**Hand-over after customer visit: survey hexacopter**

The customer surveys quarries and building sites from overlapping photographs. They want a six-rotor aircraft with a camera gimbal and a rescue parachute, because people work below. We expect to build 120 a year.

**What it carries and uses**
- Their mirrorless camera: 0.5 kg, body 120 x 67 mm, 1/4-20 tripod socket. Lens and hood stand 71 mm ahead of the body, and the hood is 70 mm across.
- Their four-cell lithium-polymer packs: 14.8 V, 4.5 Ah, 440 g, 150 x 45 x 30 mm. We choose how many.

**Targets**
- At most 1.2 m across the turning propellers and 450 mm high, to ride assembled in a van.
- At most 4.5 kg ready to fly, with camera.
- 10 minutes of hover, leaving a fifth of the charge.
- If one motor stops, the others must still hold it up.
- The camera looks anywhere from level to straight down and keeps its horizon while the aircraft leans 10 degrees any way.
- Standing on flat ground, the camera clears it by 10 mm wherever it points.
- It survives a 3 g landing on all feet, or its whole weight on one foot.
- The parachute works with the main supply dead, stops the propellers first, and brings the aircraft down at 7 m/s or less. Damage is then accepted.
- Dry weather, dust, 0 to 40 °C, and standing in the sun.

**Money:** works cost about 3,000 euro without camera and packs, and no more than 10,000 euro of tooling in all.

**Who makes it:** we have a general machine shop, several kinds of 3D printer and an assembly bench. Regular suppliers do castings, mouldings, sheet metal, extrusions, composites, springs, circuit boards and finishing.

# The design

## What the aircraft has to hold up

1. **Loads.** At the 4.5 kg limit the weight is 44 N. If a motor stops, the one opposite must be throttled back, so four rotors carry 11 N each. A 3 g landing puts 33 N on each of four feet; the whole weight on one foot, 44 N, is worse and sizes the arms. I estimate 3.8 kg, or 37 N.

## Six rotors in 1.2 m

2. **Six arms in one plane.** Three arms with rotors in pairs would fold less metal into the aircraft. With the same propellers, though, they have half the disc area, so about 1.4 times the power, and 12 minutes of hover become 8.5. Larger propellers win that back, but need larger, dearer motors.

3. **13-inch propellers.** The motors sit at 355 mm radius, so neighbours are also 355 mm apart and 330 mm discs pass with 25 mm to spare. The span is 710 + 330 = 1,040 mm. Fifteen-inch propellers would reach 1,193 mm, which leaves nothing for handling.

4. **Direct-drive motors, bought.** A 765 rpm/V motor gives 0.0125 N m per ampere. At the controllers' 20 A limit that is 0.25 N m, rated as 0.24 N m peak, and about 12 N of thrust. Four rotors then give 48 N against 44 N.

5. **Two packs.** Hover should take about 36 A. Then 0.8 x 9 Ah / 36 A = 12 minutes. One pack gives too little, and a third adds 440 g. At 4.5 kg the time would fall to about 9 minutes, short of the 10 asked, so mass must stay under about 4.3 kg.

## A hub that is mostly arms

6. **Square tube between two plates.** The arms are 10 mm aluminium tube with 1 mm walls. They form the core of a hub 14 mm deep, with one bolt through each root and two beside it at the rim. One-foot landing: 44 N x (275 - 91) mm = 8.1 N m at the hub's edge, which gives about 83 MPa. 6063-T6 yields near 170 MPa.

7. **Phenolic laminate, 2 mm, for the hub, cage and yoke plates.** Carbon is much stiffer but dearer, and it conducts and screens radio. The plates sit among batteries and aerials, and the cost aim settles it.

## Room for the lens underneath

8. **Legs.** The hood's lower edge swings 77 mm about the tilt axis. With that axis 90 mm up, 13 mm is left. This puts the arms 280 mm above the floor. The feet stand 476 x 275 mm apart, outside the camera's view when it looks down. At 480 a year, a lattice leg in glass-filled nylon earns the one injection mould. The mould parts in the lattice's plane and the bolt holes lie along its draw, so it needs no slides.

9. **Battery cage on rubber.** Packs and gimbal hang together on four bobbins, so the packs' mass helps to steady the camera. Two cords with 4 mm of slack catch the cage if the rubber tears.

## Keeping the horizon

10. **Two axes.** The aircraft itself turns the camera left and right. Standard servos replace direct-drive gimbal motors: they cost less and tolerate a camera that is not perfectly balanced. They are also less smooth.

11. **Roll, ±15 degrees.** A servo with a 20 mm horn drives the yoke by a ball link. About 0.8 kg hanging 108 mm below the axis and 15 degrees off plumb needs 0.22 N m; the drive is rated at 1.3. More range is not available, since the yoke's shoulder would meet the parachute canister at about 19 degrees.

12. **Tilt, 15 degrees up to 105 down.** An 18:24 toothed belt turns the servo's 1.2 N m into a peak of 1.6 at the tray. A camera 20 mm out of balance needs 0.1 N m. The belt lets the servo stand outside the leg, clear of the camera. The tray's journals are screwed through their bearings, so it also ties the yoke's two legs together.

## A parachute that trusts nothing else

13. **Where it stands.** Above the boards, the 161 mm canister would bring the height past 500 mm and cover the satellite antenna. It stands between two arms instead, 135 mm off centre, and tops out at 375 mm. The packs are shifted 13 mm the other way, which returns only part of the moment. The rest, up to about 0.4 N m, costs the four side rotors some 0.33 N each.

14. **Canopy and spring.** With a drag factor of 0.8, 4.5 kg at 7 m/s needs 1.84 m², or 2.0 m² in air at 40 °C; I take 2 m². A spring needs no gas cartridge and can be fired for practice. At 1.4 N/mm it pushes with 134 N cocked and 42 N after 66 mm, which is 5.8 J. The acetal piston is 75 mm across in a 76 mm tube and 39 mm long, so that it does not cock.

15. **Latch.** A keyhole lever holds the piston's stem. With poor grease, its friction is about 0.7 N m at the lever, and a 4.5 mm crank acting at 27 mm makes that 0.12 N m at a micro servo rated 0.3. A pin through the stem locks it on the ground.

16. **Own radio and cell.** The release receiver shuts every motor controller's gate drivers directly, half a second before the latch opens. That alone lets the propellers coast. From hover, about 0.00013 kg m² x 400 rad/s / 0.12 N m = 0.43 s, and as drag falls with the square of speed, 1 / (1 + 0.5 / 0.43) = 46% of the speed is left when the latch opens.

## Current, compass and leads

17. **Power.** Pack leads are clamped under the hub and rise to a heavy-copper board that carries six controllers. The motor rail has no fuse, since a blown one would drop the aircraft; small users each have one. The compass stands high, on 20 mm spacers, away from the motor current.

18. **Leads.** Motor leads run inside the arms through rubber-lined slots. Gimbal leads are tied to the yoke's left leg or led behind its beam, with slack at each axis.

## Making 120 a year

- **Routed laminate:** hub plates, cage, yoke plates, canister cover. One sheet thickness, no tooling.
- **Nylon powder printing:** leg clamps, roll hanger, canister base and bracket, rim blocks, lead clamps. Awkward shapes without moulds, which protects the tooling budget.
- **Sawn and drilled or milled:** arms, canister tube, acetal blocks.
- **Turned:** pins, posts, piston, stem. **Milled:** tilt pulley. **Coiled:** ejector spring.
- **Laser-cut:** latch, and the tray, which is then bent.
- **Formed ABS over simple raised tools:** dome and canister cap.
- **Bought:** motors, propellers, servos, bearings, belt, bobbins, radios, canopy, fasteners. Boards are made and populated outside.

## Putting it together

1. Lay arms and spacers on the lower hub plate, add the upper plate and bolt up.
2. Slide on clamps, bolt in the legs, fit the motors and thread their leads.
3. Build the launcher, cock it, put its safety pin in, and bolt it under the hub.
4. Hang the cage and stack the boards.
5. Build the gimbal round its tray, pin it to the cage and connect the link.
6. Fit camera, aerials, packs, dome, canopy and cap; propellers go on last.

For service, the packs slide out to the right after one strap each, and four screws free the dome once the canister's cap and the riser are out of its way.

## Against the brief

- **Span and height:** met, 1,040 mm of 1,200 and 375 mm of 450.
- **Mass:** 3.8 kg estimated; to be weighed.
- **Camera and packs:** met; the 120 mm body stands between tray cheeks 180 mm apart, and the 30 mm packs on 1.5 mm pads in a cage 35 mm high inside.
- **Hover:** 12 minutes estimated; to be tested, also with the packs at 0 °C.
- **One motor out:** 48 N against 37 N on estimate, but each motor then gives 0.24 x 37 / 48 = 0.19 N m, above its rated 0.15. How long it stands that, and control in yaw, are to be tested; if it is too short to land, the motors must be larger.
- **Camera angles:** met, with 15 degrees beyond level and straight down, and ±15 in roll, against 10 degrees of lean.
- **Ground clearance:** to be tested. The geometry leaves 13 mm, but legs, arms and rubber mounts all give a little under the standing weight, and only 3 mm is to spare. Long grass will touch the hood.
- **Landing:** arms meet it on calculation; legs, hub and cage are to be tested, and so is whether the hood touches the ground as they give. The cage stands only 2 mm from the canister's bracket and may knock it; its sway on the rubber is to be worked out, and the gap widened to suit.
- **Parachute:** own supply and motor cut-off met by layout. Stopping the propellers first is not met: they coast once cut off, and still turn at nearly half speed when the latch opens. Before the aircraft is released, its motors need a brake that works with the main supply on or dead, tested to stop them from full throttle within the half second. The model doesn't have this brake yet. Sink rate, about 6.2 m/s at 3.8 kg and 6.4 in air at 40 °C, to be tested, as is the bracket under the spring's recoil.
- **Environment:** boards are covered and gimbal bearings shielded, but the motors are open. Dust, and the piston's fit in a hot canister, to be tested. How hot boards, packs and release cell get in the sun at 40 °C isn't shown, and must be measured against their ratings.
- **Cost and tooling:** not costed; parts and tools must be priced before release. Bought drives, routed laminate, printed parts and a single injection mould serve both targets.

Open weak spots: full throttle puts 120 A through two 60 A plugs, so it is for short peaks only. Nothing in the model limits their length to suit the plugs yet: the flight board must do so, or the plugs must be larger. The release cell lasts about 200 mAh / 45 mA = 4 hours, so it needs charging during a long day. Servo steadiness has no figure in the brief and must be judged in photographs.

design.py (build123d, millimetres) builds the pieces and their assembly, and ends with product, the parts list, where each made piece names the folder of its shop programs. Its other words: bodies: what moves as one, the first standing still; joins: how the copies of a body hold; joints: a tree, each at 0 in the pose drawn; after: joints that move first; holds_by: the pair that keeps a setting, or hand, or load; loose: taken away before the rest moves; flexible: thin and springy; loops: pins that close a linkage; couples: gears, screws, belts and cables; springs: their two ends; cables: drawn only; order: each copy with the way it comes from, and how far; show: about six seconds of the product at work; along: threaded on before the wire is fixed; slings: cloth or cord fast to two bodies; bends: pressed aside as the other moves; in_place: wound, tied or threaded where it sits; yearly: how many are made in a year; spec: the ratings, loads, sizes and flows of such a product; aside: pushed off its place meanwhile; drives: what moves each axis; tools: tool points with their payload; balances: it walks, flies, swims or balances. Part 1 of 4:

FILE: design.py
"""Six-rotor survey aircraft with a two-axis camera mount and a spring-ejected parachute."""
from math import atan2, cos, degrees, hypot, radians, sin, sqrt, tan

from build123d import *


# ---- Arms and hub
ARM, ARM_WALL, ARM_CORNER = 10, 1, 0.5
ARM_Z, ARM_ROOT, ARM_TIP, ROTOR_R = 280, 27, 372, 355
ARM_ANGLES = (270, 330, 30, 90, 150, 210)  # rotors 1 to 6; the first arm is the red one
LEAD_SLOT, LEAD_IN_R, LEAD_OUT_R, LEAD_SLOT_L = 7, 322, 70, 18  # ways for the phase leads
BUSH_WALL, INSERT, INSERT_L = 0.4, 7.8, 25
LIGHT_END, LIGHT_L = 310, (100, 150)  # front and rear strip
SHEET = 2
M2_HOLE, M25_HOLE, M3_HOLE = 2.2, 2.7, 3.2
HUB_R, HUB_BORE, HUB_SPOKE, HUB_WINDOW = 91, 42, 18, (44, 77)
ROOT_BOLT_R, RIM_BOLT_R, RIM_BOLT_Y, RIM_SPACER_D = 34, 85, 7.6, 5
GROMMET_WALL, GROMMET_LIP = 1, 1.5  # round the hub's bore
PACK_LEAD_D, PACK_LEAD_Y, PACK_LEAD_SQUEEZE, LEAD_CLAMP_H = 4, (5, 11), 0.2, 5
HUB_LOW_Z, HUB_TOP_Z = ARM_Z - ARM / 2 - SHEET, ARM_Z + ARM / 2 + SHEET
DAMPER_R, DAMPER_ANGLE, DAMPER_D, DAMPER_H, DAMPER_HEX_H = 86, 41, 10, 20, 2.5
CORD_D, KNOT_D, KNOT_H, SAFETY_X, SAFETY_SLACK = 2, 5.5, 3.5, 38, 4
DOME_SCREW_ANGLE, RIM_BLOCK_R = 46, (80, 93.2)

# ---- Dome: a round skirt, eight facets up to a shoulder, and a blunt pyramid
DOME_Z, DOME_WALL = ARM_Z - 8, 1
DOME_R, DOME_SKIRT_R, DOME_SKIRT_H = 95, 94.2, 14
DOME_FACETS = ((70.5, 54), (72.5, 51.5), (90.5, 16), (93.5, 9.5), (94.5, 4))  # height, radius over the ridges
DOME_NOTCH_W, DOME_NOTCH_H = 11, 13.6

# ---- Legs: x outward from the hub's centre, y up from the floor
LEG_ANGLES = (330, 30, 150, 210)
CLAMP_R, CLAMP_L, CLAMP_WALL, CLAMP_BOLT_Z, CLAMP_LOW_Z = (111.5, 157), 9, 3, ARM_Z - 14, ARM_Z - 20
CLAMP_BLEND = 1
CLAMP_BORE, CLAMP_LEAD = ARM + 0.3, 0.6  # it slides along the arm as sintered
CLAMP_SLIT, TONGUE_T, CLAMP_SINK, CLAMP_POCKET = 5.2, 3.8, 1.7, 2.5  # the bore grips before the slit shuts on the tongue
LEG_TOP, LEG_HEAD_H, LEG_HEAD_W, LEG_LUG_D = ARM_Z - ARM / 2, 3.5, 9.8, 9
LEG_DEPTH, LEG_ANKLE_DEPTH, LEG_RAIL, LEG_RUNG, LEG_DRAFT = 9.2, 5.6, 3.4, 2.4, 1
LEG_OUTER, LEG_INNER, LEG_ANKLE_Z = (144, 271.5), (119.5, 268.5), 9  # each rail's middle under the head and at the ankle
LEG_RUNGS = ((231, 251), (218, 217), (187, 204), (175, 174), (144, 156), (132, 130), (104, 113), (88, 88), (64, 69), (44, 44))  # heights on the inner and outer rail
FOOT_R, FOOT_L, FOOT_H, FOOT_W = 275, 24, 11, 12

# ---- Rotor drive, all bought: z up from the arm's top face
MOTOR_D, SHAFT_D, SHAFT_Z = 35, 4, (0.4, 37)
BASE_D, BASE_H, BASE_SLOT, BASE_SLOT_H = (31, 33.6), 6.5, 8, 2.5
BASE_HOLES = (19, 25)  # the 28-size outrunner's standard face: M3 in crossed pairs
BASE_VENT_D, BASE_VENT_R, BASE_NOTCH = 6, 11, 7
TUBE_D, TUBE_TOP, TUBE_BORE, TUBE_STEP_D = 11, 26, 7.5, 13
BEARING_684, MOTOR_SEAT = (4, 9, 4), 8.99  # the seat is 9 N7
STATOR_D, STATOR_Z, STATOR_H, SLOTS, POLES, AIR_GAP = 28, 9.5, 14, 12, 14, 0.3
RING_Z, RING_H, RING_BORE = 7, 20, 32.6
CAP_SPIGOT_Z, CAP_ROOF_Z, CAP_EDGE_Z, CAP_TOP_Z, CAP_BORE = 24.5, 26.5, 31, 34, 30
VENT_R, VENT_W, VENT_ARC = 12.25, 5, 26
GRUB_Z, GRUB_TILT, GRUB_L = 28.8, 22, 6  # height of its tip, and its slope up through one vent
BOND = 0.05  # play for the retaining compound under the flux ring
SHIM_D, SHIM_T, CLIP_GROOVE, CLIP_T, GROOVE_W = 5.2, 0.5, 3.2, 0.6, 0.65
ADAPTER_D, ADAPTER_H, ADAPTER_PCD, SCALLOP_W, SCALLOP_H, PILOT_H = 19, 7.5, 13, 6, 3.5, 4
STUD_D, STUD_TOP, STUD_PLAIN = 6, 32, 7  # the propeller's standard seat: 6 mm, M6
WASHER_D, WASHER_T = 20, 2.5
PROP_D, PROP_PITCH, PROP_HUB_H = 330, 165, 7  # 13 x 6.5 inch
PROP_ROWS = ((7.5, 10, 5, 5.5, 0), (15, 13.5, 7, 4.8, 0.2), (25, 19, 10.5, 4.2, 0.45), (37, 25, 14, 3.7, 0.72), (50, 27.5, 15, 3.3, 0.88),
             (65, 28, 14.5, 3, 0.95), (82, 26.5, 13, 2.6, 1), (100, 23.5, 11.5, 2.2, 1), (118, 20.5, 10, 1.9, 1), (134, 17, 8, 1.6, 1),
             (148, 13.5, 6.5, 1.3, 1), (158, 10.5, 5, 1.1, 1), (163, 8, 3.8, 0.9, 1), (PROP_D / 2, 4.5, 2.2, 0.7, 1))  # radius, width, leading edge, thickness, share of the pitch
AEROFOIL = ((0.0125, 0.32), (0.05, 0.59), (0.15, 0.89), (0.3, 1), (0.5, 0.88), (0.7, 0.61), (0.85, 0.34), (1, 0))  # NACA 44 series: share of the chord and of the thickness
PROP_CAMBER, PROP_EDGE = 0.04, 0.3
PROP_ANGLES = (47, -50, 10.5, -28, 96, -27)
BELL_ANGLES = (-90, -85, -90, -45, -60, -55)

# ---- Boards
PCB, STACK_HOLES, STACK_BOARD = 1.6, 45, 54
STACK_LOW, STACK_MOUNT, STACK_GAP = 8, 10, 12
COMPASS_GAP, COMPASS_AT = 20, (5, 14)  # the compass stands high, where the motor current's level field is least: 1 uT in hover, against the earth's 21
POWER_R, POWER_WINDOW, POWER_NOTCH_R, POWER_NOTCH_AT = 66, 22, 16, 71
PACK_PAD_R, PACK_PAD_ANGLES, PACK_PAD_D = 17.5, (9.5, 48), 3.5  # plus and minus of each pack, either side of +x
JST = {"GH": (1.25, 4.5, 1.65, 2.5, 4.25, 2.2), "PH": (2, 5.9, 3.2, 4.4, 5.5, 2)}  # pitch, width beyond the pins, back, mouth, height, what the plug stands out
TOP_PLUG_H, HEADER_PITCH, HEADER_HOLE, HEADER_BACK, SERVO_PLUG_L = 7.3, 2.54, 1, 1.5, 14  # a mated upright GH; the standard three-pin servo plug
LOBE_PLUG_R, FEED_AT, LANE_Z, LANE_R = 60.5, (9, 36), 4.5, 7  # the flight board's leads run in LANE_Z over the power board, and down its window at LANE_R
POWER_PLUGS = {"front light": ("PH", 2, 270), "regulator": ("PH", 2, 330), "rear light": ("PH", 2, 90), "video": ("PH", 2, 150), "release": ("GH", 3, 210)}  # series, pins, over which arm
FLIGHT_PLUGS = {"roll": ("servo", 3, (-16, 13), 180), "tilt": ("servo", 3, (-16, 3.5), 180), "shutter": ("servo", 3, (-5, 16), 90),
                "receiver": ("PH", 3, (-12, -21.8), 270),  # the only three-pole PH on board: the 5 V receiver and the 6 V servos cannot change places
                "regulator": ("PH", 4, (-21.8, -9.5), 180), "modem": ("GH", 4, (12, -23.7), 270), "power": ("GH", 6, (FEED_AT[0], 23.7), 90)}  # series, pins, place, where its mouth looks
RIBBON_Y = 21
ESC_L, ESC_W, ESC_R, ESC_GAP = 48, 26, 58, 5
ESC_POSTS, ESC_POST_HOLE = ((21, -7.5), (21, -2)), 2.2  # plus and minus side by side, so that the motor current makes no loop round the compass
ESC_STAY = (-21, -3.5)  # a third post carries the other end, and no current
ESC_BUS = (-12.5, -10.8)
ESC_PHASES, ESC_PHASE_HOLE, BULLET_D, BULLET_L = ((-10, 10.5), (0, 10.5), (10, 10.5)), 2.2, 4.5, 15
ESC_CAP, ESC_CAP_PITCH, ESC_CAP_HOLE, ESC_CAP_D, ESC_CAP_L = (-3.5, -6.5), 5, 0.8, 10, 19
PATCH, PATCH_H, PATCH_FEED = 25, 4, (0, 1.7)
POWER_Z = HUB_TOP_Z + STACK_LOW
ESC_Z = POWER_Z + PCB + ESC_GAP
FLIGHT_Z = POWER_Z + PCB + STACK_MOUNT
NAVI_Z = FLIGHT_Z + PCB + COMPASS_GAP
GPS_Z = NAVI_Z + PCB + STACK_GAP

# ---- Battery cage
POST_HEX, POST_H, POST_TAP, CAGE_L, CAGE_W, CAGE_EAR = 5.5, 35, 9, 150, 114, 5.5
ROOF_Z = HUB_LOW_Z - DAMPER_H - SHEET
SHELF_TOP = ROOF_Z - POST_H
PACK, PACK_X, PACK_Y = (150, 45, 30), 13, 27  # the packs lie off centre against the canister's weight
STRAP_X, STRAP_W, STRAP_T = 28, 20, 1
PAD, PAD_X = (58, 30, 1.5), 14  # plain rubber under each pack: it grips only once the strap is tight
STOP_X, STOP_W = PACK_X - PACK[0] / 2 - SHEET / 2, 70
GUARD_Y, GUARD_L, GUARD_GAP, GUARD_TAB, GUARD_TAB_X, TAB_SLOT = 52, 120, 5, 5, (54, 50), 2.2
RECEIVER, RECEIVER_X = (46, 14, 21), 4
VIDEO_X = -55  # the video sender on the roof
AERIAL_AT, AERIAL_EAR, WHIP_L, STUB_L = (66, 69), 7, 165, 45  # the modem's half-wave whip on the right
SMA_D, SMA_PITCH, SMA_HOLE, SMA_HEX, SMA_NUT, SMA_L = 6.35, 0.706, 6.5, 8, 2, 10  # SMA bulkhead, 1/4-36

# ---- Camera mount: x and z from the roll axis
ROLL_Z, ROLL_POSE, ROLL_RANGE = ARM_Z - 82, 2, 15  # at 19 degrees of roll the yoke would meet the canister
TILT_DROP, TILT_RANGE = 108, (-15, 105)  # level to straight down, and 15 degrees beyond each for the aircraft's pitch
YOKE_HALF, YOKE_LEG, YOKE_GAP, YOKE_CORNER, YOKE_THROAT = 111, 14, 21, 34, 22
BEAM_TOP, BEAM_LOW, LOBE_LOW, LOBE_X, YOKE_END = -9.5, -24, -43, -26, -137
BLOCK_T, BLOCK_X, BLOCK_HOLE = 11.5, (-97.5, 99.5), 5.5  # inner faces of the left and right blocks
PIVOT_BLOCK_H, PIVOT_SCREWS, SPACER_BLOCK_H, SPACER_SCREW = 48, (-132, -100), 12, -39.5
ROLL_BLOCK_L, ROLL_BLOCK_R, ROLL_SCREW = 38, 7.5, (14, -17)
BEARING_MF84, FLANGE_D, FLANGE_T, GIMBAL_SEAT = (4, 8, 3), 9.2, 0.6, 7.95
SERVO, SERVO_HOLES, SERVO_FLANGE, SERVO_SHAFT = (40, 20, 36), (48, 10), (54, 26.5, 2.5), 10  # standard servo; flange: length, height over the bottom, thickness
SERVO_HOLE = 4.2  # on M3 screws the tilt servo shifts 0.6 each way, which sets the belt
SERVO_GROMMET, SERVO_NOTCHES = (2.5, 5, 3.5), ((3, 5.6), (6.5, 4.2))  # the yoke's window lets the grommet by, and the lead's bend: depth and width
ROLL_SERVO, HORN_HOLES, HORN_ANGLE = (-56, -30), (16, 20), 186
HORN_R = HORN_HOLES[1]  # in the outer hole the link stays 40 degrees from dead centre
LINK_ANCHOR, BALL_D, BALL_L = (-60, 9), 4.8, 6
SERVO_TOP = SERVO[2] - SERVO_FLANGE[1] + 2
SPLINE_END = SERVO_TOP + 4
HORN_FACE = SPLINE_END + 1.5
HANGER_T, HANGER_CHEEK, HANGER_L, HANGER_SCREWS = 4, 5, 26, (-46, -9, 9)
HANGER_BOSS, HANGER_BOSS_H, ROLL_PLAY = (8.4, 5.4), 0.8, 0.4  # a cone on each cheek leads the yoke in, and bears on the inner ring only
HANGER_GAP = YOKE_GAP + 2 * (FLANGE_T + HANGER_BOSS_H) + ROLL_PLAY
BELT_PITCH, SERVO_TEETH, TRAY_TEETH, BELT_CENTRES, BELT_W, BELT_T = 3, 18, 24, 49.4, 6, 1.2  # HTD 162-3M
PULLEY_T, PULLEY_PCD, PULLEY_GROOVE, PULLEY_GROOVE_IN = 8, 14, 2, 0.15
JOURNAL_D, PIN_JOURNAL, PIN_COLLAR, PIN_HEX, PIN_THREAD, PIN_TAP = 3.98, 2.8, 3, 8, 6.5, 4.5  # shorter than the inner ring, which a screw clamps
PIVOT_STUB_D, PIVOT_STUB_BORE = 9, 2.6
FLANGE_SINK_D, FLANGE_SEAT = 9.5, BEARING_MF84[2] - FLANGE_T  # the tilt bearings' flanges lie outboard, so that the tray ties the yoke's legs
TRAY_T, TRAY_BEND, TRAY_DROP, TRAY_W, TRAY_END_W, TRAY_TAPER, CHEEK_R = 1.5, 1.5, 34, 60, 36, 22, 12
TRAY_X = (BLOCK_X[0] + PIN_COLLAR, BLOCK_X[1] - PIN_COLLAR - PULLEY_T)  # outer faces of the cheeks
TRAY_SLOT, TRAY_ROWS, TRAY_SLOTS, CHEEK_HOLE = 6.5, (-17, 0, 17), ((-72, -14), (32, 66)), 4.1
CAMERA, CAMERA_X, CAMERA_FRONT, LENS_X, LENS_Z, TRIPOD_Y = (120, 30, 67), -6.5, 4, 11, 32, 19
VIDEO_PLUG, VIDEO_NOSE, VIDEO_Z = (9, 10, 26), (7, 2.4, 10.4), 21  # mini HDMI
LENS_D, LENS_L, HOOD_D, HOOD_L, GLASS_D = 61, 44, 70, 27, 36
TIE_Z, TIE_W, TIE_T, TIE_ROOM = -68, 2.5, 1, 2  # round the yoke's left leg and the camera's leads

# ---- Parachute launcher: z up from its underside
CHUTE_X, CHUTE_Z, CHUTE_D, CHUTE_WALL, CHUTE_L = -135, ARM_Z - 66, 78, 1, 132
CHUTE_FOOT, CHUTE_FLOOR, CHUTE_FLOOR_T, CHUTE_CUP_H = 2, 16, 6, 39.5  # the piston stops on the cup 1.5 below its latched place
CHUTE_SCREW_Z, CHUTE_SCREW_ANGLE, CHUTE_LEAD = (11, 33), 40, (140, 12)
BRIDLE_D, BRIDLE_NOTCH, BRIDLE_DEPTH, NOOSE_R, STROP_R = 2.5, 5, 12, 100, 72
FLOOR_VENT_R, FLOOR_VENT_W, FLOOR_VENTS = 32.5, 5, ((56, 106), (134, 172), (188, 226), (254, 304))  # they let air in behind the piston
FLOOR_HOLES, FLOOR_HOLE_D, STEM_BOSS_R, STEM_BOSS_Z, STEM_LEAD_R = ((-14, -13), (-14, 13)), 8, 5.2, -0.5, 4.4
COVER_SCREW_R, COVER_SCREW_ANGLES, COVER_VENT = 32, (0, 120, 240), (30.5, 5, 70)  # the vents: radius, width, arc
LID_Z, LID_SKIRT, LID_H, LID_CROWN_R, LID_WALL, LID_DRAFT = 127, 17, 34, 15, 1, 3
LID_SCREW_ANGLES, LID_SCREW_Z, RIM_HOLE_D, RIM_HOLE_Z = (-37, 83, 203), 12, 2.5, 120
LID_GAP, LINER_T, LINER_H = 1, 1.5, 5
SPRING_D, SPRING_WIRE, SPRING_COILS, SPRING_FREE, SPRING_L = 54, 3.2, 5, 128, 32  # 1.4 N/mm: 134 N cocked, 42 N at the stroke's end, 5.8 J
PISTON_D, PISTON_SKIRT, PISTON_T, PISTON_CUP, PISTON_SEAT, PISTON_WALL, STROKE = 75, 13, 4, 22, 2, 1.5, 66
TETHER_Y, TETHER_R, TETHER_TURNS = 15.5, 4.7, 3  # two cords, 98 long between floor and piston, end the stroke; they lie coiled inside the spring
STEM_D, STEM_NECK, STEM_Z, STEM_GROOVE = 6, 3.5, -5.5, 4  # with the piston on its stop, the groove clears the latch by 1 mm each way
CROSS_HOLE_Z, CROSS_HOLE_D, CROSS_HOLE_ANGLE = -2, 2, 130  # the safety pin crosses the stem under the base
R_CLIP, CLIP_EYE, STREAMER = (1.6, 32), (17, 3.2), (10, 0.4, 24)
MICRO, MICRO_HOLES, MICRO_AT, MICRO_SHAFT, MICRO_HORN_Z = (23, 12, 26.5), 28, 11.5, 5.5, 10  # 12 mm micro servo
LATCH_T, LATCH_Z, LATCH_W, LATCH_END_R, KEYHOLE_D = 1.5, 7.7, 15.2, 4, 8
LATCH_ARM, CRANK_R, LATCH_SWING = 10, 4.5, 160
LATCH_DOWEL, DOWEL_SEAT, LATCH_SLEEVE = (3, 12), 2.95, 3
LATCH_POST_Z, LATCH_POST, LATCH_WINDOW = 2.3, ((5.2, 12.5), (-3, 12.5), (-14.5, 4)), (20, 2)  # the post that the latch lies in, along the line from stem to servo
RELEASE_RECEIVER_AT, RELEASE_CELL_AT = (-23.5, 3), (2.8, -24.7)
SWITCH, SWITCH_AT, SWITCH_HOLES, SWITCH_KNOB, SWITCH_TRAVEL = (15, 7.5, 10), (3, 22), 19, 3.5, 3
JACK_AT, JACK_D = (19, -9), 8  # the standard 5.5 x 2.1 socket, for an 8.4 V charger
SADDLE_T, SADDLE_ARC, SADDLE_Z, BRACKET_BOLT = 2.5, 52, (5, 57), (-83, 17)
BRACKET_T, BRACKET_W, CANOPY_H = 4.5, 2 * BRACKET_BOLT[1] + 8, 100

UP = (Align.CENTER, Align.CENTER, Align.MIN)
DOWN = (Align.CENTER, Align.CENTER, Align.MAX)


def polar(r, angle):
    return r * cos(radians(angle)), r * sin(radians(angle))


def turned(point, angle):
    x, y = point
    return x * cos(radians(angle)) - y * sin(radians(angle)), x * sin(radians(angle)) + y * cos(radians(angle))


def four(x, y):
    return [(x, -y), (x, y), (-x, y), (-x, -y)]


def profile(points):
    """A half section of (radius, height) corners, to be revolved about z."""
    with BuildSketch(Plane.XZ) as section:
        Polygon(*points, align=None)
    return section.sketch


def corners(sketch, *points):
    return [min(sketch.vertices(), key=lambda v: hypot(v.X - x, v.Y - y)) for x, y in points]


ROOT_BOLTS = [polar(ROOT_BOLT_R, a) for a in ARM_ANGLES]
RIM_BOLTS = [turned((RIM_BOLT_R, s * RIM_BOLT_Y), a) for a in ARM_ANGLES for s in (-1, 1)]
DAMPERS = four(*polar(DAMPER_R, DAMPER_ANGLE))
POSTS = DAMPERS + [(DAMPER_R, 0), (-DAMPER_R, 0)]
STACK = four(STACK_HOLES / 2, STACK_HOLES / 2)
BRACKET_BOLTS = [(BRACKET_BOLT[0], s * BRACKET_BOLT[1]) for s in (-1, 1)]
LEAD_CLAMP_BOLTS = [(-x, y) for x, y in BRACKET_BOLTS]
SAFETY_HOLES = [(s * SAFETY_X, 0) for s in (-1, 1)]
AERIALS = [(s * AERIAL_AT[0], AERIAL_AT[1]) for s in (1, -1)]
DOME_SCREWS = (-DOME_SCREW_ANGLE, DOME_SCREW_ANGLE, 180 - DOME_SCREW_ANGLE, 180 + DOME_SCREW_ANGLE)
PACK_PADS = [polar(PACK_PAD_R, s * a) for s in (-1, 1) for a in PACK_PAD_ANGLES]
ESC_ANGLES = [a + 30 for a in ARM_ANGLES]
ESC_BUS_PINS = [(ESC_BUS[0] + s * HEADER_PITCH, ESC_BUS[1]) for s in (-1, 0, 1)]
ESC_FEET = (*ESC_POSTS, ESC_STAY)
ESC_CAP_PINS = [(ESC_CAP[0], ESC_CAP[1] + s * ESC_CAP_PITCH / 2) for s in (-1, 1)]
SERVO_PINS = [(x + dx, y + dy) for series, _, (x, y), way in FLIGHT_PLUGS.values() if series == "servo" for dx, dy in [turned((0, s * HEADER_PITCH), way) for s in (-1, 0, 1)]]


def under_esc(point, angle):
    """Where a point of the speed controller at that angle lies on the distribution board."""
    return turned((point[0], point[1] + ESC_R), angle - 90)


# ======== Airframe
def make_arm():
    with BuildPart() as arm:
        with BuildSketch(Plane.YZ.offset(ARM_ROOT)):
            RectangleRounded(ARM, ARM, ARM_CORNER)
            Rectangle(ARM - 2 * ARM_WALL, ARM - 2 * ARM_WALL, mode=Mode.SUBTRACT)
        extrude(amount=ARM_TIP - ARM_ROOT)
        with Locations((ROOT_BOLT_R, 0), (ROTOR_R - BASE_HOLES[0] / 2, 0), (ROTOR_R + BASE_HOLES[0] / 2, 0)):
            Hole(M3_HOLE / 2)
        with BuildSketch(Plane.XY):
            with Locations((LEAD_IN_R, 0)):
                SlotOverall(LEAD_SLOT_L, LEAD_SLOT)
        extrude(amount=-ARM, mode=Mode.SUBTRACT)
        with BuildSketch(Plane.XZ):
            with Locations((LEAD_OUT_R, 0)):
                SlotOverall(LEAD_SLOT_L, LEAD_SLOT)
        extrude(amount=-ARM, mode=Mode.SUBTRACT)
    return arm.part


INSERT_HOLES = [(s * BASE_HOLES[0] / 2, 0) for s in (-1, 1)]


def make_arm_insert():
    """Keeps the root bolt and the motor screws from crushing the tube"""
    with BuildPart() as insert:
        Box(INSERT_L, INSERT, INSERT)
        with Locations(*INSERT_HOLES):
            Hole(1.7)
    return insert.part


def make_lead_bush():
    """Lines a slot of the arm, with a lip each side of the wall"""
    with BuildPart() as bush:
        for low, grow, thick in ((0, 2, 0.6), (-ARM_WALL, 0, ARM_WALL), (-ARM_WALL - BUSH_WALL, 2 * BUSH_WALL, BUSH_WALL)):
            with BuildSketch(Plane.XY.offset(low)):
                SlotOverall(LEAD_SLOT_L + grow, LEAD_SLOT + grow)
                SlotOverall(LEAD_SLOT_L - 2 * BUSH_WALL, LEAD_SLOT - 2 * BUSH_WALL, mode=Mode.SUBTRACT)
            extrude(amount=thick)
    return bush.part


def make_hub_plate():
    with BuildSketch() as windows:
        Circle(HUB_WINDOW[1])
        Circle(HUB_WINDOW[0], mode=Mode.SUBTRACT)
        for angle in ARM_ANGLES[:3]:
            Rectangle(2 * HUB_R, HUB_SPOKE, rotation=angle, mode=Mode.SUBTRACT)
        fillet(windows.vertices(), 4)
    with BuildPart() as plate:
        with BuildSketch():
            Circle(HUB_R)
            Circle(HUB_BORE / 2, mode=Mode.SUBTRACT)
            add(windows.sketch, mode=Mode.SUBTRACT)
            with Locations(*ROOT_BOLTS, *RIM_BOLTS, *DAMPERS, *STACK, *BRACKET_BOLTS, *LEAD_CLAMP_BOLTS, *SAFETY_HOLES):
                Circle(M3_HOLE / 2, mode=Mode.SUBTRACT)
        extrude(amount=SHEET)
    return plate.part


def make_hub_grommet():
    """Keeps the leads off the edge of a hub plate's bore"""
    bore, lip = HUB_BORE / 2, HUB_BORE / 2 + GROMMET_LIP
    with BuildPart() as grommet:
        revolve(profile([(bore - GROMMET_WALL, -GROMMET_WALL), (lip, -GROMMET_WALL), (lip, 0), (bore, 0), (bore, SHEET), (lip, SHEET), (lip, SHEET + GROMMET_WALL),
                         (bore - GROMMET_WALL, SHEET + GROMMET_WALL)]))
        fillet(grommet.edges().filter_by(GeomType.CIRCLE).group_by(SortBy.RADIUS)[0], 0.8)
    return grommet.part


def make_lead_clamp():
    """Two of these, face to face, grip the four pack leads, so that a pull on a plug never reaches the board"""
    r = (PACK_LEAD_D - PACK_LEAD_SQUEEZE) / 2
    with BuildPart() as clamp:
        with BuildSketch():
            RectangleRounded(ARM, BRACKET_W + 2, 2)
            with Locations(*[(0, y) for _, y in LEAD_CLAMP_BOLTS]):
                Circle(1.7, mode=Mode.SUBTRACT)
        extrude(amount=LEAD_CLAMP_H)
        for y in [s * y for y in PACK_LEAD_Y for s in (-1, 1)]:
            with Locations(Plane.YZ * Pos(y, 0)):
                add(Solid.revolve(profile([(0, -ARM / 2), (r + 0.6, -ARM / 2), (r, 1.5 - ARM / 2), (r, ARM / 2 - 1.5), (r + 0.6, ARM / 2), (0, ARM / 2)]).face(), 360, Axis.Z), mode=Mode.SUBTRACT)
    return clamp.part


def make_rim_block():
    """Spaces the hub plates at a damper's screw, and takes one screw of the dome"""
    with BuildPart() as block:
        with BuildSketch():
            Circle(RIM_BLOCK_R[1])
            with Locations((RIM_BLOCK_R[0], -3.5)):
                Rectangle(20, 17, align=(Align.MIN, Align.CENTER), mode=Mode.INTERSECT)
            with Locations(polar(DAMPER_R, DAMPER_ANGLE - DOME_SCREW_ANGLE)):
                Circle(1.75, mode=Mode.SUBTRACT)
        extrude(amount=ARM / 2, both=True)
        with Locations(Plane.YZ.offset(RIM_BLOCK_R[1])):
            Hole(0.85, 9)
    return block.part


def dome_ring(z, r, facets):
    """One level of the dome: a circle, or an octagon with rounded ridges, in sixteen matching edges."""
    at = lambda radius, angle: Vector(*polar(radius, angle), z)
    half = 3 if r > 30 else 7
    flank = r * cos(radians(22.5)) / cos(radians(22.5 - half)) if facets else r
    ridge = (r + flank * cos(radians(half))) / 2 if facets else r
    edges = []
    for angle in range(0, 360, 45):
        edges.append(Edge.make_three_point_arc(at(flank, angle - half), at(ridge, angle), at(flank, angle + half)))
        ends = at(flank, angle + half), at(flank, angle + 45 - half)
        edges.append(Edge.make_line(*ends) if facets else Edge.make_three_point_arc(ends[0], at(r, angle + 22.5), ends[1]))
    return Wire(edges)


def dome_body(wall, below=0):
    """The dome's outside (wall 0) or the room in it, carried on down by `below`."""
    rows = [(-below, DOME_R + below * (DOME_R - DOME_SKIRT_R) / DOME_SKIRT_H), (DOME_SKIRT_H, DOME_SKIRT_R), *DOME_FACETS]
    slopes = [atan2(a[1] - b[1], b[0] - a[0]) for a, b in zip(rows, rows[1:])] + [radians(90)]
    leans = [0] + [(a + b) / 2 for a, b in zip(slopes, slopes[1:])]
    return Solid.make_loft([dome_ring(z - wall * sin(lean), r - wall * cos(lean), k > 1) for k, ((z, r), lean) in enumerate(zip(rows, leans))], ruled=True)


def make_dome():
    with BuildPart() as dome:
        add(dome_body(0))
        add(dome_body(DOME_WALL, 2), mode=Mode.SUBTRACT)
        with PolarLocations(DOME_R, 6, ARM_ANGLES[0]):
            Box(10, DOME_NOTCH_W, DOME_NOTCH_H, align=UP, mode=Mode.SUBTRACT)
        for angle in DOME_SCREWS:
            with Locations(Plane((*polar(DOME_R, angle), ARM_Z - DOME_Z), z_dir=(*polar(1, angle), 0))):
                Hole(1.25, 4)
    return dome.part


def rail_x(rail, z):
    return rail[0] + (rail[1] - rail[0]) * (LEG_TOP - LEG_HEAD_H - z) / (LEG_TOP - LEG_HEAD_H - LEG_ANKLE_Z)


def leg_windows():
    """The openings between the rails, from the head down to the last rung."""
    under_head = LEG_TOP - LEG_HEAD_H + LEG_RUNG / 2
    rungs = [(under_head, under_head), *LEG_RUNGS]
    edge = lambda rung, side: [z + side * LEG_RUNG * (0.5 if abs(rung[0] - rung[1]) < 2 else 0.55) for z in rung]
    with BuildSketch() as windows:
        for upper, lower in zip(rungs, rungs[1:]):
            (a, b), (c, d) = edge(upper, -1), edge(lower, 1)
            Polygon((rail_x(LEG_INNER, a) + LEG_RAIL / 2, a), (rail_x(LEG_INNER, c) + LEG_RAIL / 2, c),
                    (rail_x(LEG_OUTER, d) - LEG_RAIL / 2, d), (rail_x(LEG_OUTER, b) - LEG_RAIL / 2, b), align=None)
        fillet(windows.vertices(), 0.8)
    return windows.sketch


def make_leg():
    """Moulded in two halves that part in the plane of the lattice."""
    top, windows = LEG_TOP - 1, leg_windows()
    with BuildSketch() as lattice:
        Polygon((rail_x(LEG_INNER, top) - LEG_RAIL / 2, top), (LEG_INNER[1] - LEG_RAIL / 2 + 0.5, LEG_ANKLE_Z - 2),
                (LEG_OUTER[1] + LEG_RAIL / 2 + 0.5, LEG_ANKLE_Z - 2), (rail_x(LEG_OUTER, top) + LEG_RAIL / 2, top), align=None)
    with BuildSketch() as head:
        with Locations((sum(CLAMP_R) / 2, LEG_TOP - LEG_HEAD_H / 2)):
            Rectangle(CLAMP_R[1] - CLAMP_R[0] - CLAMP_L - 0.4, LEG_HEAD_H - 0.2)
    with BuildSketch() as tongues:  # they lie in the clamps' slits
        for r, rail in zip(CLAMP_R, (LEG_INNER, LEG_OUTER)):
            low = CLAMP_BOLT_Z - LEG_LUG_D / 2
            with Locations((r, CLAMP_BOLT_Z)):
                Circle(LEG_LUG_D / 2)
            sides = [[(r, LEG_TOP - 1.5), (r, low)], [(rail_x(rail, z), z) for z in (low, LEG_TOP - 1.5)]]
            Polygon(*(sides[0] + sides[1] if rail is LEG_INNER else sides[1][::-1] + sides[0][::-1]), align=None)
    with BuildSketch() as foot:
        with Locations((FOOT_R, FOOT_H / 2)):
            Polygon((-FOOT_L / 2, -1.5), (-FOOT_L / 4, -FOOT_H / 2), (FOOT_L / 4, -FOOT_H / 2), (FOOT_L / 2, -1.5),
                    (FOOT_L / 2, 1.5), (FOOT_L / 4, FOOT_H / 2), (-FOOT_L / 4, FOOT_H / 2), (-FOOT_L / 2, 1.5), align=None)
        fillet(foot.vertices(), 2.5)
    with BuildSketch() as cores:
        with Locations((FOOT_R, FOOT_H / 2)):
            SlotOverall(FOOT_L - 7, 4.5)
        with Locations(*[(r, CLAMP_BOLT_Z) for r in CLAMP_R]):
            Circle(M3_HOLE / 2)
    with BuildSketch(Plane.XY.offset(1)) as groove:  # cores the ankle to an even wall
        ends = [((rail_x(LEG_INNER, z) + rail_x(LEG_OUTER, z)) / 2, z) for z in (LEG_RUNGS[-1][0] - 3, FOOT_H + 2)]
        SlotCenterPoint(((ends[0][0] + ends[1][0]) / 2, (ends[0][1] + ends[1][1]) / 2), ends[0], 1.8)
    with BuildPart() as leg:
        extrude(lattice.sketch, LEG_DEPTH / 2, taper=LEG_DRAFT)
        split(bisect_by=Plane((0, 0, LEG_ANKLE_DEPTH / 2), z_dir=(0, LEG_ANKLE_DEPTH - LEG_DEPTH, 2 * LEG_TOP)), keep=Keep.BOTTOM)
        for window in windows.faces():
            loft([window, Pos(0, 0, LEG_DEPTH) * Face(window.outer_wire().offset_2d(LEG_DEPTH * tan(radians(LEG_DRAFT))))], mode=Mode.SUBTRACT)
        extrude(head.sketch, LEG_HEAD_W / 2, taper=LEG_DRAFT)
        extrude(tongues.sketch, TONGUE_T / 2)
        extrude(foot.sketch, FOOT_W / 2, taper=LEG_DRAFT)
        extrude(cores.sketch, FOOT_W, taper=-0.6, mode=Mode.SUBTRACT)
        extrude(groove.sketch, LEG_DEPTH, taper=-LEG_DRAFT, mode=Mode.SUBTRACT)
        mirror(about=Plane.XY)
    return leg.part


def make_leg_clamp():
    """A slit collar: the bolt through the leg's tongue draws it tight on the arm."""
    low, bolt, half = CLAMP_LOW_Z - ARM_Z, CLAMP_BOLT_Z - ARM_Z, ARM / 2 + CLAMP_WALL
    with BuildPart() as clamp:
        with BuildSketch(Plane.YZ) as section:
            with Locations((0, low)):
                Rectangle(2 * half, half - low, align=(Align.CENTER, Align.MIN))
            fillet(section.vertices().group_by(Axis.Y)[-1], CLAMP_WALL)
        extrude(amount=CLAMP_L / 2, both=True)
        fillet(clamp.edges().filter_by(Axis.Y).group_by(Axis.Z)[0], 3)
        fillet(clamp.edges().filter_by(Axis.Z), CLAMP_BLEND)
        Box(CLAMP_L, CLAMP_BORE, CLAMP_BORE, mode=Mode.SUBTRACT)
        chamfer([edge for end in clamp.faces().filter_by(Axis.X) for mouth in end.inner_wires() for edge in mouth.edges()], CLAMP_LEAD)
        Box(CLAMP_L, CLAMP_SLIT, -low, align=DOWN, mode=Mode.SUBTRACT)
        with Locations(Plane.XZ.offset(ARM / 2 + CLAMP_WALL) * Pos(0, bolt)):
            CounterBoreHole(1.7, 3.1, CLAMP_SINK)
        with BuildSketch(Plane.XZ.offset(-ARM / 2 - CLAMP_WALL)):
            with Locations((0, bolt)):
                RegularPolygon(2.9, 6, major_radius=False, rotation=90)
        extrude(amount=CLAMP_POCKET, mode=Mode.SUBTRACT)
    return clamp.part


def make_light_strip(length):
    """Six LEDs on a strip under the arm, in a clear shrink sleeve."""
    with BuildPart() as strip:
        with BuildSketch(Plane.YZ):
            with Locations((0, -1)):
                RectangleRounded(ARM + 1.2, ARM + 3.2, 1)
            RectangleRounded(ARM + 0.1, ARM + 0.1, ARM_CORNER, mode=Mode.SUBTRACT)
        extrude(amount=-length)
        with Locations((-length / 2, 0, -ARM / 2 - 2.6)), GridLocations(length / 6, 1, 6, 1):
            Box(5, 5, 0.8, align=DOWN)
    return strip.part


# ======== Rotor drive
def make_motor_base():
    bore, width = MOTOR_SEAT / 2, BEARING_684[2]
    with BuildPart() as base:
        revolve(profile([(bore, 0), (BASE_D[0] / 2, 0), (BASE_D[1] / 2, BASE_H - 1.5), (BASE_D[1] / 2, BASE_H), (TUBE_STEP_D / 2, BASE_H),
                         (TUBE_STEP_D / 2, STATOR_Z), (TUBE_D / 2, STATOR_Z), (TUBE_D / 2, TUBE_TOP - 0.3), (TUBE_D / 2 - 0.3, TUBE_TOP), (bore + 0.3, TUBE_TOP),
                         (bore, TUBE_TOP - 0.3), (bore, TUBE_TOP - width), (TUBE_BORE / 2, TUBE_TOP - width), (TUBE_BORE / 2, BASE_SLOT_H + width), (bore, BASE_SLOT_H + width)]))
        with BuildSketch():  # crossed air channels leave four feet
            for angle in (45, 135):
                Rectangle(MOTOR_D + 5, BASE_SLOT, rotation=angle)
        extrude(amount=BASE_SLOT_H, mode=Mode.SUBTRACT)
        with BuildSketch():
            with Locations(*[polar(BASE_VENT_R, a) for a in (45, 225, 315)]):
                Circle(BASE_VENT_D / 2)
            with Locations(polar(BASE_VENT_R + 5, 135)):  # the leads' outlet
                SlotCenterToCenter(10, BASE_NOTCH, rotation=135)
            with Locations(*BASE_TAPS):
                Circle(1.5)
        extrude(amount=BASE_H, mode=Mode.SUBTRACT)
    return base.part


BASE_TAPS = [(BASE_HOLES[0] / 2, 0), (0, BASE_HOLES[1] / 2), (-BASE_HOLES[0] / 2, 0), (0, -BASE_HOLES[1] / 2)]
ADAPTER_SCREWS = [polar(ADAPTER_PCD / 2, a) for a in (60, 180, 300)]
GRUB_WAY = Vector(cos(radians(GRUB_TILT)), 0, sin(radians(GRUB_TILT)))
GRUB_TIP = Vector(SHAFT_D / 2 + 1.15 * GRUB_WAY.Z, 0, GRUB_Z)


def make_stator():
    """Twelve wound teeth on a laminated hub"""
    with BuildPart() as coil:
        with BuildSketch(Plane.YZ):
            with Locations((0, STATOR_Z + STATOR_H / 2)):
                RectangleRounded(4, STATOR_H + 4.2, 1.5)
        extrude(amount=4.6)
    with BuildPart() as stator:
        with BuildSketch(Plane.XY.offset(STATOR_Z)):
            Circle(STATOR_D / 2)
            Circle(STATOR_D / 2 - 1, mode=Mode.SUBTRACT)
            with PolarLocations(STATOR_D / 2, SLOTS, 180 / SLOTS):
                Rectangle(4, 1.6, mode=Mode.SUBTRACT)
            with PolarLocations(10, SLOTS):
                Rectangle(7, 2)
            Circle(7.5)
            Circle(TUBE_D / 2 + 0.02, mode=Mode.SUBTRACT)
        extrude(amount=STATOR_H)
        with PolarLocations(8, SLOTS):
            add(coil.part)
    return stator.part


def make_magnet_ring():
    """Fourteen magnets on a thin carrier"""
    with BuildPart() as ring:
        with BuildSketch(Plane.XY.offset(STATOR_Z)):
            Circle(RING_BORE / 2 - 0.02)
            Circle(STATOR_D / 2 + AIR_GAP, mode=Mode.SUBTRACT)
            with PolarLocations(STATOR_D / 2 + 0.8, POLES):
                Rectangle(2, 1.4, mode=Mode.SUBTRACT)
        extrude(amount=STATOR_H)
    return ring.part


def make_flux_ring():
    inner, outer, top = RING_BORE / 2, MOTOR_D / 2, RING_Z + RING_H
    with BuildPart() as ring:
        revolve(profile([(inner, RING_Z), (outer, RING_Z), (outer, top - 0.3), (outer - 0.3, top), (inner + 0.3, top), (inner, top - 0.3)]))
    return ring.part


def make_bell_cap():
    bore, spigot, shoulder = SHAFT_D / 2, (RING_BORE - BOND) / 2, RING_Z + RING_H
    with BuildPart() as cap:
        revolve(profile([(bore, CAP_ROOF_Z), (CAP_BORE / 2, CAP_ROOF_Z), (CAP_BORE / 2, CAP_SPIGOT_Z), (spigot - 0.3, CAP_SPIGOT_Z), (spigot, CAP_SPIGOT_Z + 0.5),
                         (spigot, shoulder), (MOTOR_D / 2, shoulder), (MOTOR_D / 2, CAP_EDGE_Z), (ADAPTER_D / 2, CAP_TOP_Z), (bore, CAP_TOP_Z)]))
        with BuildSketch(Plane.XY.offset(CAP_SPIGOT_Z)):
            for angle in (0, 120, 240):
                SlotArc(Edge.make_circle(VENT_R, start_angle=-VENT_ARC / 2, end_angle=VENT_ARC / 2).rotate(Axis.Z, angle), VENT_W)
            with Locations(*ADAPTER_SCREWS):
                Circle(1.25)
        extrude(amount=CAP_TOP_Z - CAP_SPIGOT_Z, mode=Mode.SUBTRACT)
        with Locations(Plane(GRUB_TIP - GRUB_WAY * 1.5, z_dir=GRUB_WAY)):
            Cylinder(1.5, 11, align=UP, mode=Mode.SUBTRACT)
    return cap.part


CLIP_SEAT = BASE_SLOT_H - SHIM_T


def make_motor_shaft():
    """Its groove takes the motor's clip"""
    r, (low, top) = SHAFT_D / 2, SHAFT_Z
    with BuildPart() as shaft:
        revolve(profile([(0, low), (r - 0.3, low), (r, low + 0.3), (r, CLIP_SEAT - GROOVE_W), (CLIP_GROOVE / 2, CLIP_SEAT - GROOVE_W), (CLIP_GROOVE / 2, CLIP_SEAT),
                         (r, CLIP_SEAT), (r, top - 0.3), (r - 0.3, top), (0, top)]))
    return shaft.part


def make_prop_adapter():
    r = STUD_D / 2
    with BuildPart() as adapter:
        revolve(profile([(SHAFT_D / 2 + 0.01, 0), (ADAPTER_D / 2, 0), (ADAPTER_D / 2, ADAPTER_H), (r, ADAPTER_H), (r, STUD_TOP - 0.7), (r - 0.7, STUD_TOP),
                         (0, STUD_TOP), (0, PILOT_H + 1.2), (SHAFT_D / 2 + 0.01, PILOT_H)]))
        with BuildSketch(Plane.XY.offset(ADAPTER_H)):
            with PolarLocations(ADAPTER_PCD / 2 + 4, 3, 60):
                SlotCenterToCenter(8, SCALLOP_W)
        extrude(amount=-SCALLOP_H, mode=Mode.SUBTRACT)
        with Locations(*ADAPTER_SCREWS):
            Cylinder(M25_HOLE / 2, ADAPTER_H, align=UP, mode=Mode.SUBTRACT)
    return adapter.part


def make_prop_washer():
    with BuildPart() as washer:
        revolve(profile([(STUD_D / 2 + 0.05, 0), (WASHER_D / 2, 0), (WASHER_D / 2, WASHER_T - 1.5), (WASHER_D / 2 - 3, WASHER_T), (STUD_D / 2 + 0.05, WASHER_T)]))
    return washer.part


def blade_slope(row):
    return row[4] * PROP_PITCH / (6.283 * row[0])


def blade_section(row, hand):
    """A cambered aerofoil across the blade, sheared to its pitch; the leading edge lies toward +y on an anticlockwise propeller."""
    r, width, lead, thick, _ = row

    def point(along, share, side):
        y = lead - width * along
        rise = PROP_CAMBER * width * (4 * along * (1 - along) - 0.5) + side * (share * (thick - PROP_EDGE * 0.3) + PROP_EDGE * along) / 2
        return Vector(r, hand * y, y * blade_slope(row) + rise)
    points = [point(*p, -1) for p in reversed(AEROFOIL)] + [point(0, 0, 0)] + [point(*p, 1) for p in AEROFOIL]
    along = [sqrt(p[0]) for p in AEROFOIL]
    return Wire([Edge.make_spline(points, parameters=[-t for t in reversed(along)] + [0] + along), Edge.make_line(points[-1], points[0])])


def make_propeller(hand):
    """hand: 1 turns anticlockwise seen from above, -1 clockwise."""
    blade = Solid.make_loft([blade_section(row, hand) for row in PROP_ROWS])
    with BuildPart() as propeller:
        Cylinder(ADAPTER_D / 2, PROP_HUB_H)
        add(blade)
        add(blade.rotate(Axis.Z, 180))
        Hole(STUD_D / 2 + 0.02)
    return propeller.part


def make_propeller_ccw():
    return make_propeller(1)


def make_propeller_cw():
    return make_propeller(-1)


# ======== Boards
def make_power_board():
    with BuildPart() as board:
        with BuildSketch() as outline:
            Circle(POWER_R)
            with PolarLocations(POWER_NOTCH_AT, 6, ESC_ANGLES[0]):
                Circle(POWER_NOTCH_R, mode=Mode.SUBTRACT)
            for points, d in (([(0, 0)], POWER_WINDOW), (STACK, M3_HOLE), (PACK_PADS, PACK_PAD_D), ([under_esc(p, a) for a in ESC_ANGLES for p in ESC_FEET], ESC_POST_HOLE),
                              ([under_esc(p, a) for a in ESC_ANGLES for p in ESC_BUS_PINS], HEADER_HOLE)):
                with Locations(*points):
                    Circle(d / 2, mode=Mode.SUBTRACT)
        extrude(amount=PCB)
    return board.part


def make_speed_controller():
    with BuildPart() as board:
        with BuildSketch():
            RectangleRounded(ESC_L, ESC_W, 2)
            for points, d in ((ESC_FEET, ESC_POST_HOLE), (ESC_BUS_PINS, HEADER_HOLE), (ESC_PHASES, ESC_PHASE_HOLE), (ESC_CAP_PINS, ESC_CAP_HOLE)):
                with Locations(*points):
                    Circle(d / 2, mode=Mode.SUBTRACT)
        extrude(amount=PCB)
    return board.part


def stack_board(*pins):
    with BuildPart() as board:
        with BuildSketch():
            RectangleRounded(STACK_BOARD, STACK_BOARD, 4)
            with Locations(*STACK):
                Circle(M3_HOLE / 2, mode=Mode.SUBTRACT)
            for pin in pins:
                with Locations(pin):
                    Circle(HEADER_HOLE / 2, mode=Mode.SUBTRACT)
        extrude(amount=PCB)
    return board.part


def make_flight_board():
    return stack_board(*SERVO_PINS)


def make_navigation_board():
    return stack_board()


def make_satellite_board():
    return stack_board(PATCH_FEED)


def make_patch_antenna():
    with BuildPart() as patch:
        with BuildSketch():
            RectangleRounded(PATCH, PATCH, 2)
        extrude(amount=PATCH_H)
        with Locations(PATCH_FEED):
            Cylinder(0.4, PCB + 1, align=DOWN)
        with Locations((*PATCH_FEED, PATCH_H)):
            Cylinder(1.2, 0.5, align=UP)
    return patch.part


def make_capacitor():
    """Lies on the speed controller with its leads bent down."""
    with BuildPart() as capacitor:
        with Locations(Plane.YZ.offset(1.5) * Pos(0, ESC_CAP_D / 2)):
            Cylinder(ESC_CAP_D / 2, ESC_CAP_L, align=UP)
        with GridLocations(1, ESC_CAP_PITCH, 1, 2), Locations((0, 0, ESC_CAP_D / 2 + 0.3)):
            Cylinder(0.3, ESC_CAP_D / 2 + PCB + 1, align=DOWN)
            Box(2, 0.5, 0.5, align=(Align.MIN, Align.CENTER, Align.MAX))
    return capacitor.part


def make_solder_post():
    with BuildPart() as post:
        Cylinder(1.75, ESC_GAP, align=UP)
        with Locations((0, 0, ESC_GAP / 2)):
            Cylinder(1, ESC_GAP + 2 * PCB + 1)
    return post.part


def make_bus_header():
    with BuildPart() as header:
        Box(len(ESC_BUS_PINS) * HEADER_PITCH, HEADER_PITCH, ESC_GAP, align=UP)
        with GridLocations(HEADER_PITCH, 1, len(ESC_BUS_PINS), 1), Locations((0, 0, ESC_GAP / 2)):
            Box(0.64, 0.64, ESC_GAP + 2 * PCB + 2)
    return header.part


def make_phase_plug():
    """A 3.5 mm bullet in its socket, which hangs from the speed controller by a pin."""
    with BuildPart() as plug:
        revolve(profile([(0, -BULLET_L), (BULLET_D / 2 - 0.5, -BULLET_L), (BULLET_D / 2, 1 - BULLET_L), (BULLET_D / 2, 5 - BULLET_L), (1.75, 5 - BULLET_L), (1.75, 5.5 - BULLET_L),
                         (BULLET_D / 2, 5.5 - BULLET_L), (BULLET_D / 2, 0), (1, 0), (1, PCB + 0.5), (0, PCB + 0.5)]))
    return plug.part

def plug_back(series):
    """Where the wires leave a mated side-entry plug: how far from its footprint's origin, and how high."""
    if series == "servo":
        return HEADER_BACK + HEADER_PITCH + SERVO_PLUG_L, HEADER_PITCH / 2
    _, _, _, mouth, height, out = JST[series]
    return mouth + out, height / 2


def make_side_plug(series, pins):
    """A keyed JST plug in its side-entry socket; the mouth looks toward +x."""
    pitch, extra, back, mouth, height, out = JST[series]
    width = pitch * (pins - 1) + extra
    with BuildPart() as plug:
        with Locations(((mouth - back) / 2, 0)):
            Box(back + mouth, width, height, align=UP)
        with Locations((mouth + out / 2, 0, height / 2)):
            Box(out, width - 2, height - 1.2)
        with Locations((mouth + out / 2, 0, height - 0.6)):  # latch or key
            Box(out, width / 3, 0.6, align=UP)
    return plug.part


def make_top_plug(pins):
    """A JST GH plug in its upright socket."""
    pitch, extra, _, _, height, _ = JST["GH"]
    width = pitch * (pins - 1) + extra
    with BuildPart() as plug:
        Box(width, height, height, align=UP)
        Box(width - 2, height - 1.2, TOP_PLUG_H, align=UP)
    return plug.part


def make_servo_plug():
    """The standard servo plug on a right-angle header; it points toward +x."""
    with BuildPart() as plug:
        with Locations((HEADER_BACK, 0)):
            Box(HEADER_PITCH + SERVO_PLUG_L, 3 * HEADER_PITCH, HEADER_PITCH, align=(Align.MIN, Align.CENTER, Align.MIN))
        chamfer(plug.edges().filter_by(Axis.X).group_by(Axis.Z)[-1], 0.6)
        with GridLocations(1, HEADER_PITCH, 1, 3), Locations((0, 0, HEADER_PITCH / 2 + 0.32)):
            Box(0.64, 0.64, HEADER_PITCH / 2 + PCB + 1.2, align=DOWN)
            Box(HEADER_BACK, 0.64, 0.64, align=(Align.MIN, Align.CENTER, Align.MAX))
    return plug.part


def make_spacer(height, d=None, plates=0):
    """Male-female M3: a hexagon of nylon, or with d a rubber bobbin, whose end plates may be hexagons for a spanner."""
    with BuildPart() as spacer:
        with BuildSketch():
            Circle(d / 2 - (0.1 if plates else 0)) if d else RegularPolygon(2.75, 6, major_radius=False)
        extrude(amount=height)
        if plates:
            with BuildSketch(Plane.XY, Plane.XY.offset(height - plates)):
                RegularPolygon(d / 2, 6, major_radius=False, rotation=30)
            extrude(amount=plates)
        Cylinder(1.5, 6, align=DOWN)
        with Locations((0, 0, height)):
            Hole(1.5, 6.5)
    return spacer.part


# ======== Battery cage
def cage_outline():
    with BuildSketch() as outline:
        Rectangle(CAGE_L, CAGE_W)
        for x, y in POSTS:
            with Locations((x, y)):
                Circle(CAGE_EAR)
        Rectangle(2 * DAMPER_R, 2 * CAGE_EAR)
        fillet([v for v in outline.vertices() if abs(v.X) < DAMPER_R - 1], 2.5)
        with Locations(*POSTS):
            Circle(M3_HOLE / 2, mode=Mode.SUBTRACT)
        with Locations(*[(STOP_X, s * PACK_Y) for s in (-1, 1)]):
            SlotOverall(GUARD_TAB + TAB_SLOT, TAB_SLOT, rotation=90, mode=Mode.SUBTRACT)
    return outline.sketch


def make_cage_roof():
    with BuildPart() as roof:
        with BuildSketch():
            add(cage_outline())
            with Locations(*four(GUARD_TAB_X[1], GUARD_Y)):
                SlotOverall(GUARD_TAB + 1.4, TAB_SLOT, mode=Mode.SUBTRACT)
            with Locations(*four(43, 25)):
                RectangleRounded(28, 34, 6, mode=Mode.SUBTRACT)
            with Locations(*SAFETY_HOLES):
                Circle(M3_HOLE / 2, mode=Mode.SUBTRACT)
        extrude(amount=SHEET)
    return roof.part


def make_cage_shelf():
    with BuildPart() as shelf:
        with BuildSketch() as outline:
            add(cage_outline())
            with Locations(*[(x, y + AERIAL_EAR) for x, y in AERIALS]):  # an ear for each aerial
                RectangleRounded(CAGE_L - 2 * AERIAL_AT[0], 30, AERIAL_EAR, align=(Align.CENTER, Align.MAX))
            fillet(corners(outline, *[(s * (2 * AERIAL_AT[0] - CAGE_L / 2), CAGE_W / 2) for s in (-1, 1)]), 2.5)
            with Locations(*POSTS):
                Circle(M3_HOLE / 2, mode=Mode.SUBTRACT)
            with Locations((RECEIVER_X, -GUARD_Y - 1 - RECEIVER[1] / 2)):
                RectangleRounded(RECEIVER[0] + 2, RECEIVER[1] + 1, 2)
            fillet(corners(outline, *[(RECEIVER_X + s * (RECEIVER[0] / 2 + 1), -CAGE_W / 2) for s in (-1, 1)]), 2.5)
            with Locations(*four(GUARD_TAB_X[0], GUARD_Y)):
                SlotOverall(GUARD_TAB + 1.4, TAB_SLOT, mode=Mode.SUBTRACT)
            with Locations(*[(STRAP_X, s * (PACK_Y + PACK[1] / 2 + STRAP_T / 2)) for s in (-1, 1)]):
                SlotOverall(STRAP_W + 4, 3, mode=Mode.SUBTRACT)
            with Locations((STRAP_X, 0)):
                RectangleRounded(STRAP_W + 3, 2 * PACK_Y - PACK[1] + 1, 1.5, mode=Mode.SUBTRACT)
            with Locations(*[(-37, s * 27) for s in (-1, 1)]):
                RectangleRounded(40, 30, 6, mode=Mode.SUBTRACT)
            with Locations(*[(56, s * 25) for s in (-1, 1)]):
                RectangleRounded(22, 32, 6, mode=Mode.SUBTRACT)
            with Locations(*[(x, 0) for x in HANGER_SCREWS]):
                Circle(M3_HOLE / 2, mode=Mode.SUBTRACT)
            with Locations(*AERIALS):
                Circle(SMA_HOLE / 2, mode=Mode.SUBTRACT)
        extrude(amount=SHEET)
    return shelf.part


def make_pack_guard():
    """Stands on two feet between shelf and roof, with a tab in each at both ends."""
    half, foot, head, tab = GUARD_L / 2, GUARD_TAB_X[0], GUARD_TAB_X[1], GUARD_TAB / 2
    right = [(foot - tab, GUARD_GAP), (foot - tab, -SHEET), (foot + tab, -SHEET), (foot + tab, 0), (half + 1.5, 0), (half + 1.5, POST_H),
             (head + tab, POST_H), (head + tab, POST_H + SHEET), (head - tab, POST_H + SHEET), (head - tab, POST_H)]
    with BuildPart() as guard:
        with BuildSketch() as outline:
            Polygon(*right, *[(-x, y) for x, y in reversed(right)], align=None)
            fillet(corners(outline, *[(s * right[0][0], GUARD_GAP) for s in (-1, 1)]), 1.2)
            with Locations(*[(s * x, y) for s in (-1, 1) for x, y in ((foot + tab + 1.2, 0), (head + tab + 1.2, POST_H), (head - tab - 1.2, POST_H))]):
                Circle(1.2, mode=Mode.SUBTRACT)  # reliefs for the cutter
        extrude(amount=SHEET / 2, both=True)
    return guard.part


def make_pack_stop():
    """Both packs are pushed against it; it stands between shelf and roof with two tabs in each"""
    with BuildPart() as stop:
        with BuildSketch():
            with Locations((0, POST_H / 2)):
                Rectangle(STOP_W, POST_H)
                RectangleRounded(2 * PACK_Y - 16, POST_H - 14, 5, mode=Mode.SUBTRACT)
                with GridLocations(2 * PACK_Y, 1, 2, 1):
                    Rectangle(GUARD_TAB, POST_H + 2 * SHEET)
                    with GridLocations(GUARD_TAB + 2.4, POST_H, 2, 2):
                        Circle(1.2, mode=Mode.SUBTRACT)  # reliefs for the cutter
        extrude(amount=SHEET / 2, both=True)
    return stop.part


def make_pack_pad():
    with BuildPart() as pad:
        with BuildSketch():
            RectangleRounded(*PAD[:2], 3)
        extrude(amount=PAD[2])
    return pad.part


def make_cage_post():
    with BuildPart() as post:
        with BuildSketch():
            RegularPolygon(POST_HEX / 2, 6, major_radius=False)
        extrude(amount=POST_H)
        for end in (Plane.XY.offset(POST_H), Plane.YX):
            with Locations(end):
                Hole(1.5, POST_TAP)
                Hole(1.25, POST_TAP + 1.5)
    return post.part


def knot(bottom):
    """A stopper knot on a cord along z."""
    with BuildPart() as ball:
        with Locations((0, 0, bottom)):
            Cylinder(KNOT_D / 2, KNOT_H, align=UP)
        fillet(ball.edges().filter_by(GeomType.CIRCLE), 0.9)
    return ball.part


def make_safety_cord():
    """Hangs from the upper hub plate, and takes the cage's weight before the dampers are overstretched"""
    length = HUB_TOP_Z - ROOF_Z + SAFETY_SLACK
    with BuildPart() as cord:
        Cylinder(CORD_D / 2, length, align=DOWN)
        add(knot(0))
        add(knot(-length - KNOT_H))
    return cord.part


def make_aerial_socket():
    """z = 0 is its flange's face"""
    with BuildPart() as socket:
        with BuildSketch():
            RegularPolygon(SMA_HEX / 2, 6, major_radius=False)
        extrude(amount=SMA_NUT)
        Cylinder(1.8, 8, align=UP)
        Cylinder(SMA_D / 2, SMA_L, align=DOWN)
    return socket.part


def make_aerial_nut():
    with BuildPart() as nut:
        with BuildSketch():
            RegularPolygon(SMA_HEX / 2, 6, major_radius=False)
            Circle(SMA_D / 2, mode=Mode.SUBTRACT)
        extrude(amount=-SMA_NUT)
    return nut.part


def make_aerial(length, d):
    """z = 0 is the socket's end."""
    with BuildPart() as aerial:
        revolve(profile([(0, 0), (SMA_D / 2, 0), (SMA_D / 2, 4.5), (SMA_HEX / 2, 4.5), (SMA_HEX / 2, -8), (d / 2, -16), (d / 2, -length), (0, -length)]))
        fillet(aerial.edges().filter_by(GeomType.CIRCLE).sort_by(Axis.Z)[0], d / 3)
    return aerial.part


def make_pack():
    with BuildPart() as pack:
        Box(*PACK, align=UP)
        chamfer(pack.faces().sort_by(Axis.X)[-1].edges().filter_by(Axis.Y), 7)
        fillet(pack.edges(), 2)
    return pack.part


def make_pack_strap():
    """Round one pack and the shelf under it"""
    under = PAD[2] + SHEET
    with BuildPart() as strap:
        with BuildSketch(Plane.YZ):
            with Locations((0, (PACK[2] - under) / 2)):
                RectangleRounded(PACK[1] + 2 * STRAP_T, PACK[2] + under + 2 * STRAP_T, 1.5)
                RectangleRounded(PACK[1], PACK[2] + under, 0.5, mode=Mode.SUBTRACT)
        extrude(amount=STRAP_W / 2, both=True)
    return strap.part


def make_module(length, width, height):
    """A shrink-wrapped or cased unit."""
    with BuildPart() as module:
        Box(length, width, height, align=UP)
        fillet(module.edges().filter_by(Axis.X), min(1.5, height / 4))
    return module.part


def make_receiver():
    with BuildPart() as receiver:
        Box(*RECEIVER, align=UP)
        fillet(receiver.edges().filter_by(Axis.Y), 1)
        with Locations((-RECEIVER[0] / 2 + 10, -RECEIVER[1] / 2, RECEIVER[2] / 2)):
            Box(15, 2, RECEIVER[2] - 4, mode=Mode.SUBTRACT)
        with Locations(Plane.XZ.offset(RECEIVER[1] / 2 - 1) * Pos(-RECEIVER[0] / 2 + 10, RECEIVER[2] / 2)), GridLocations(HEADER_PITCH, HEADER_PITCH, 5, 6):
            Box(0.64, 0.64, 1, align=UP)  # the channels' pins
        with Locations(Plane.XZ.offset(RECEIVER[1] / 2) * Pos(RECEIVER[0] / 2 - 5, RECEIVER[2] / 2)):
            Box(3, 5, 1, mode=Mode.SUBTRACT)  # the binding button's window
    return receiver.part


def make_pack_plug():
    """A mated XT60 pair; the chamfered side keys it."""
    with BuildPart() as plug:
        with BuildSketch(Plane.YZ) as section:
            Rectangle(15.6, 8)
            chamfer(section.vertices().group_by(Axis.X)[-1], 2.5)
        extrude(amount=12, both=True)
        with Locations((0, -1, 4), (0, -1, -4)):
            Box(14, 8, 1, mode=Mode.SUBTRACT)
    return plug.part
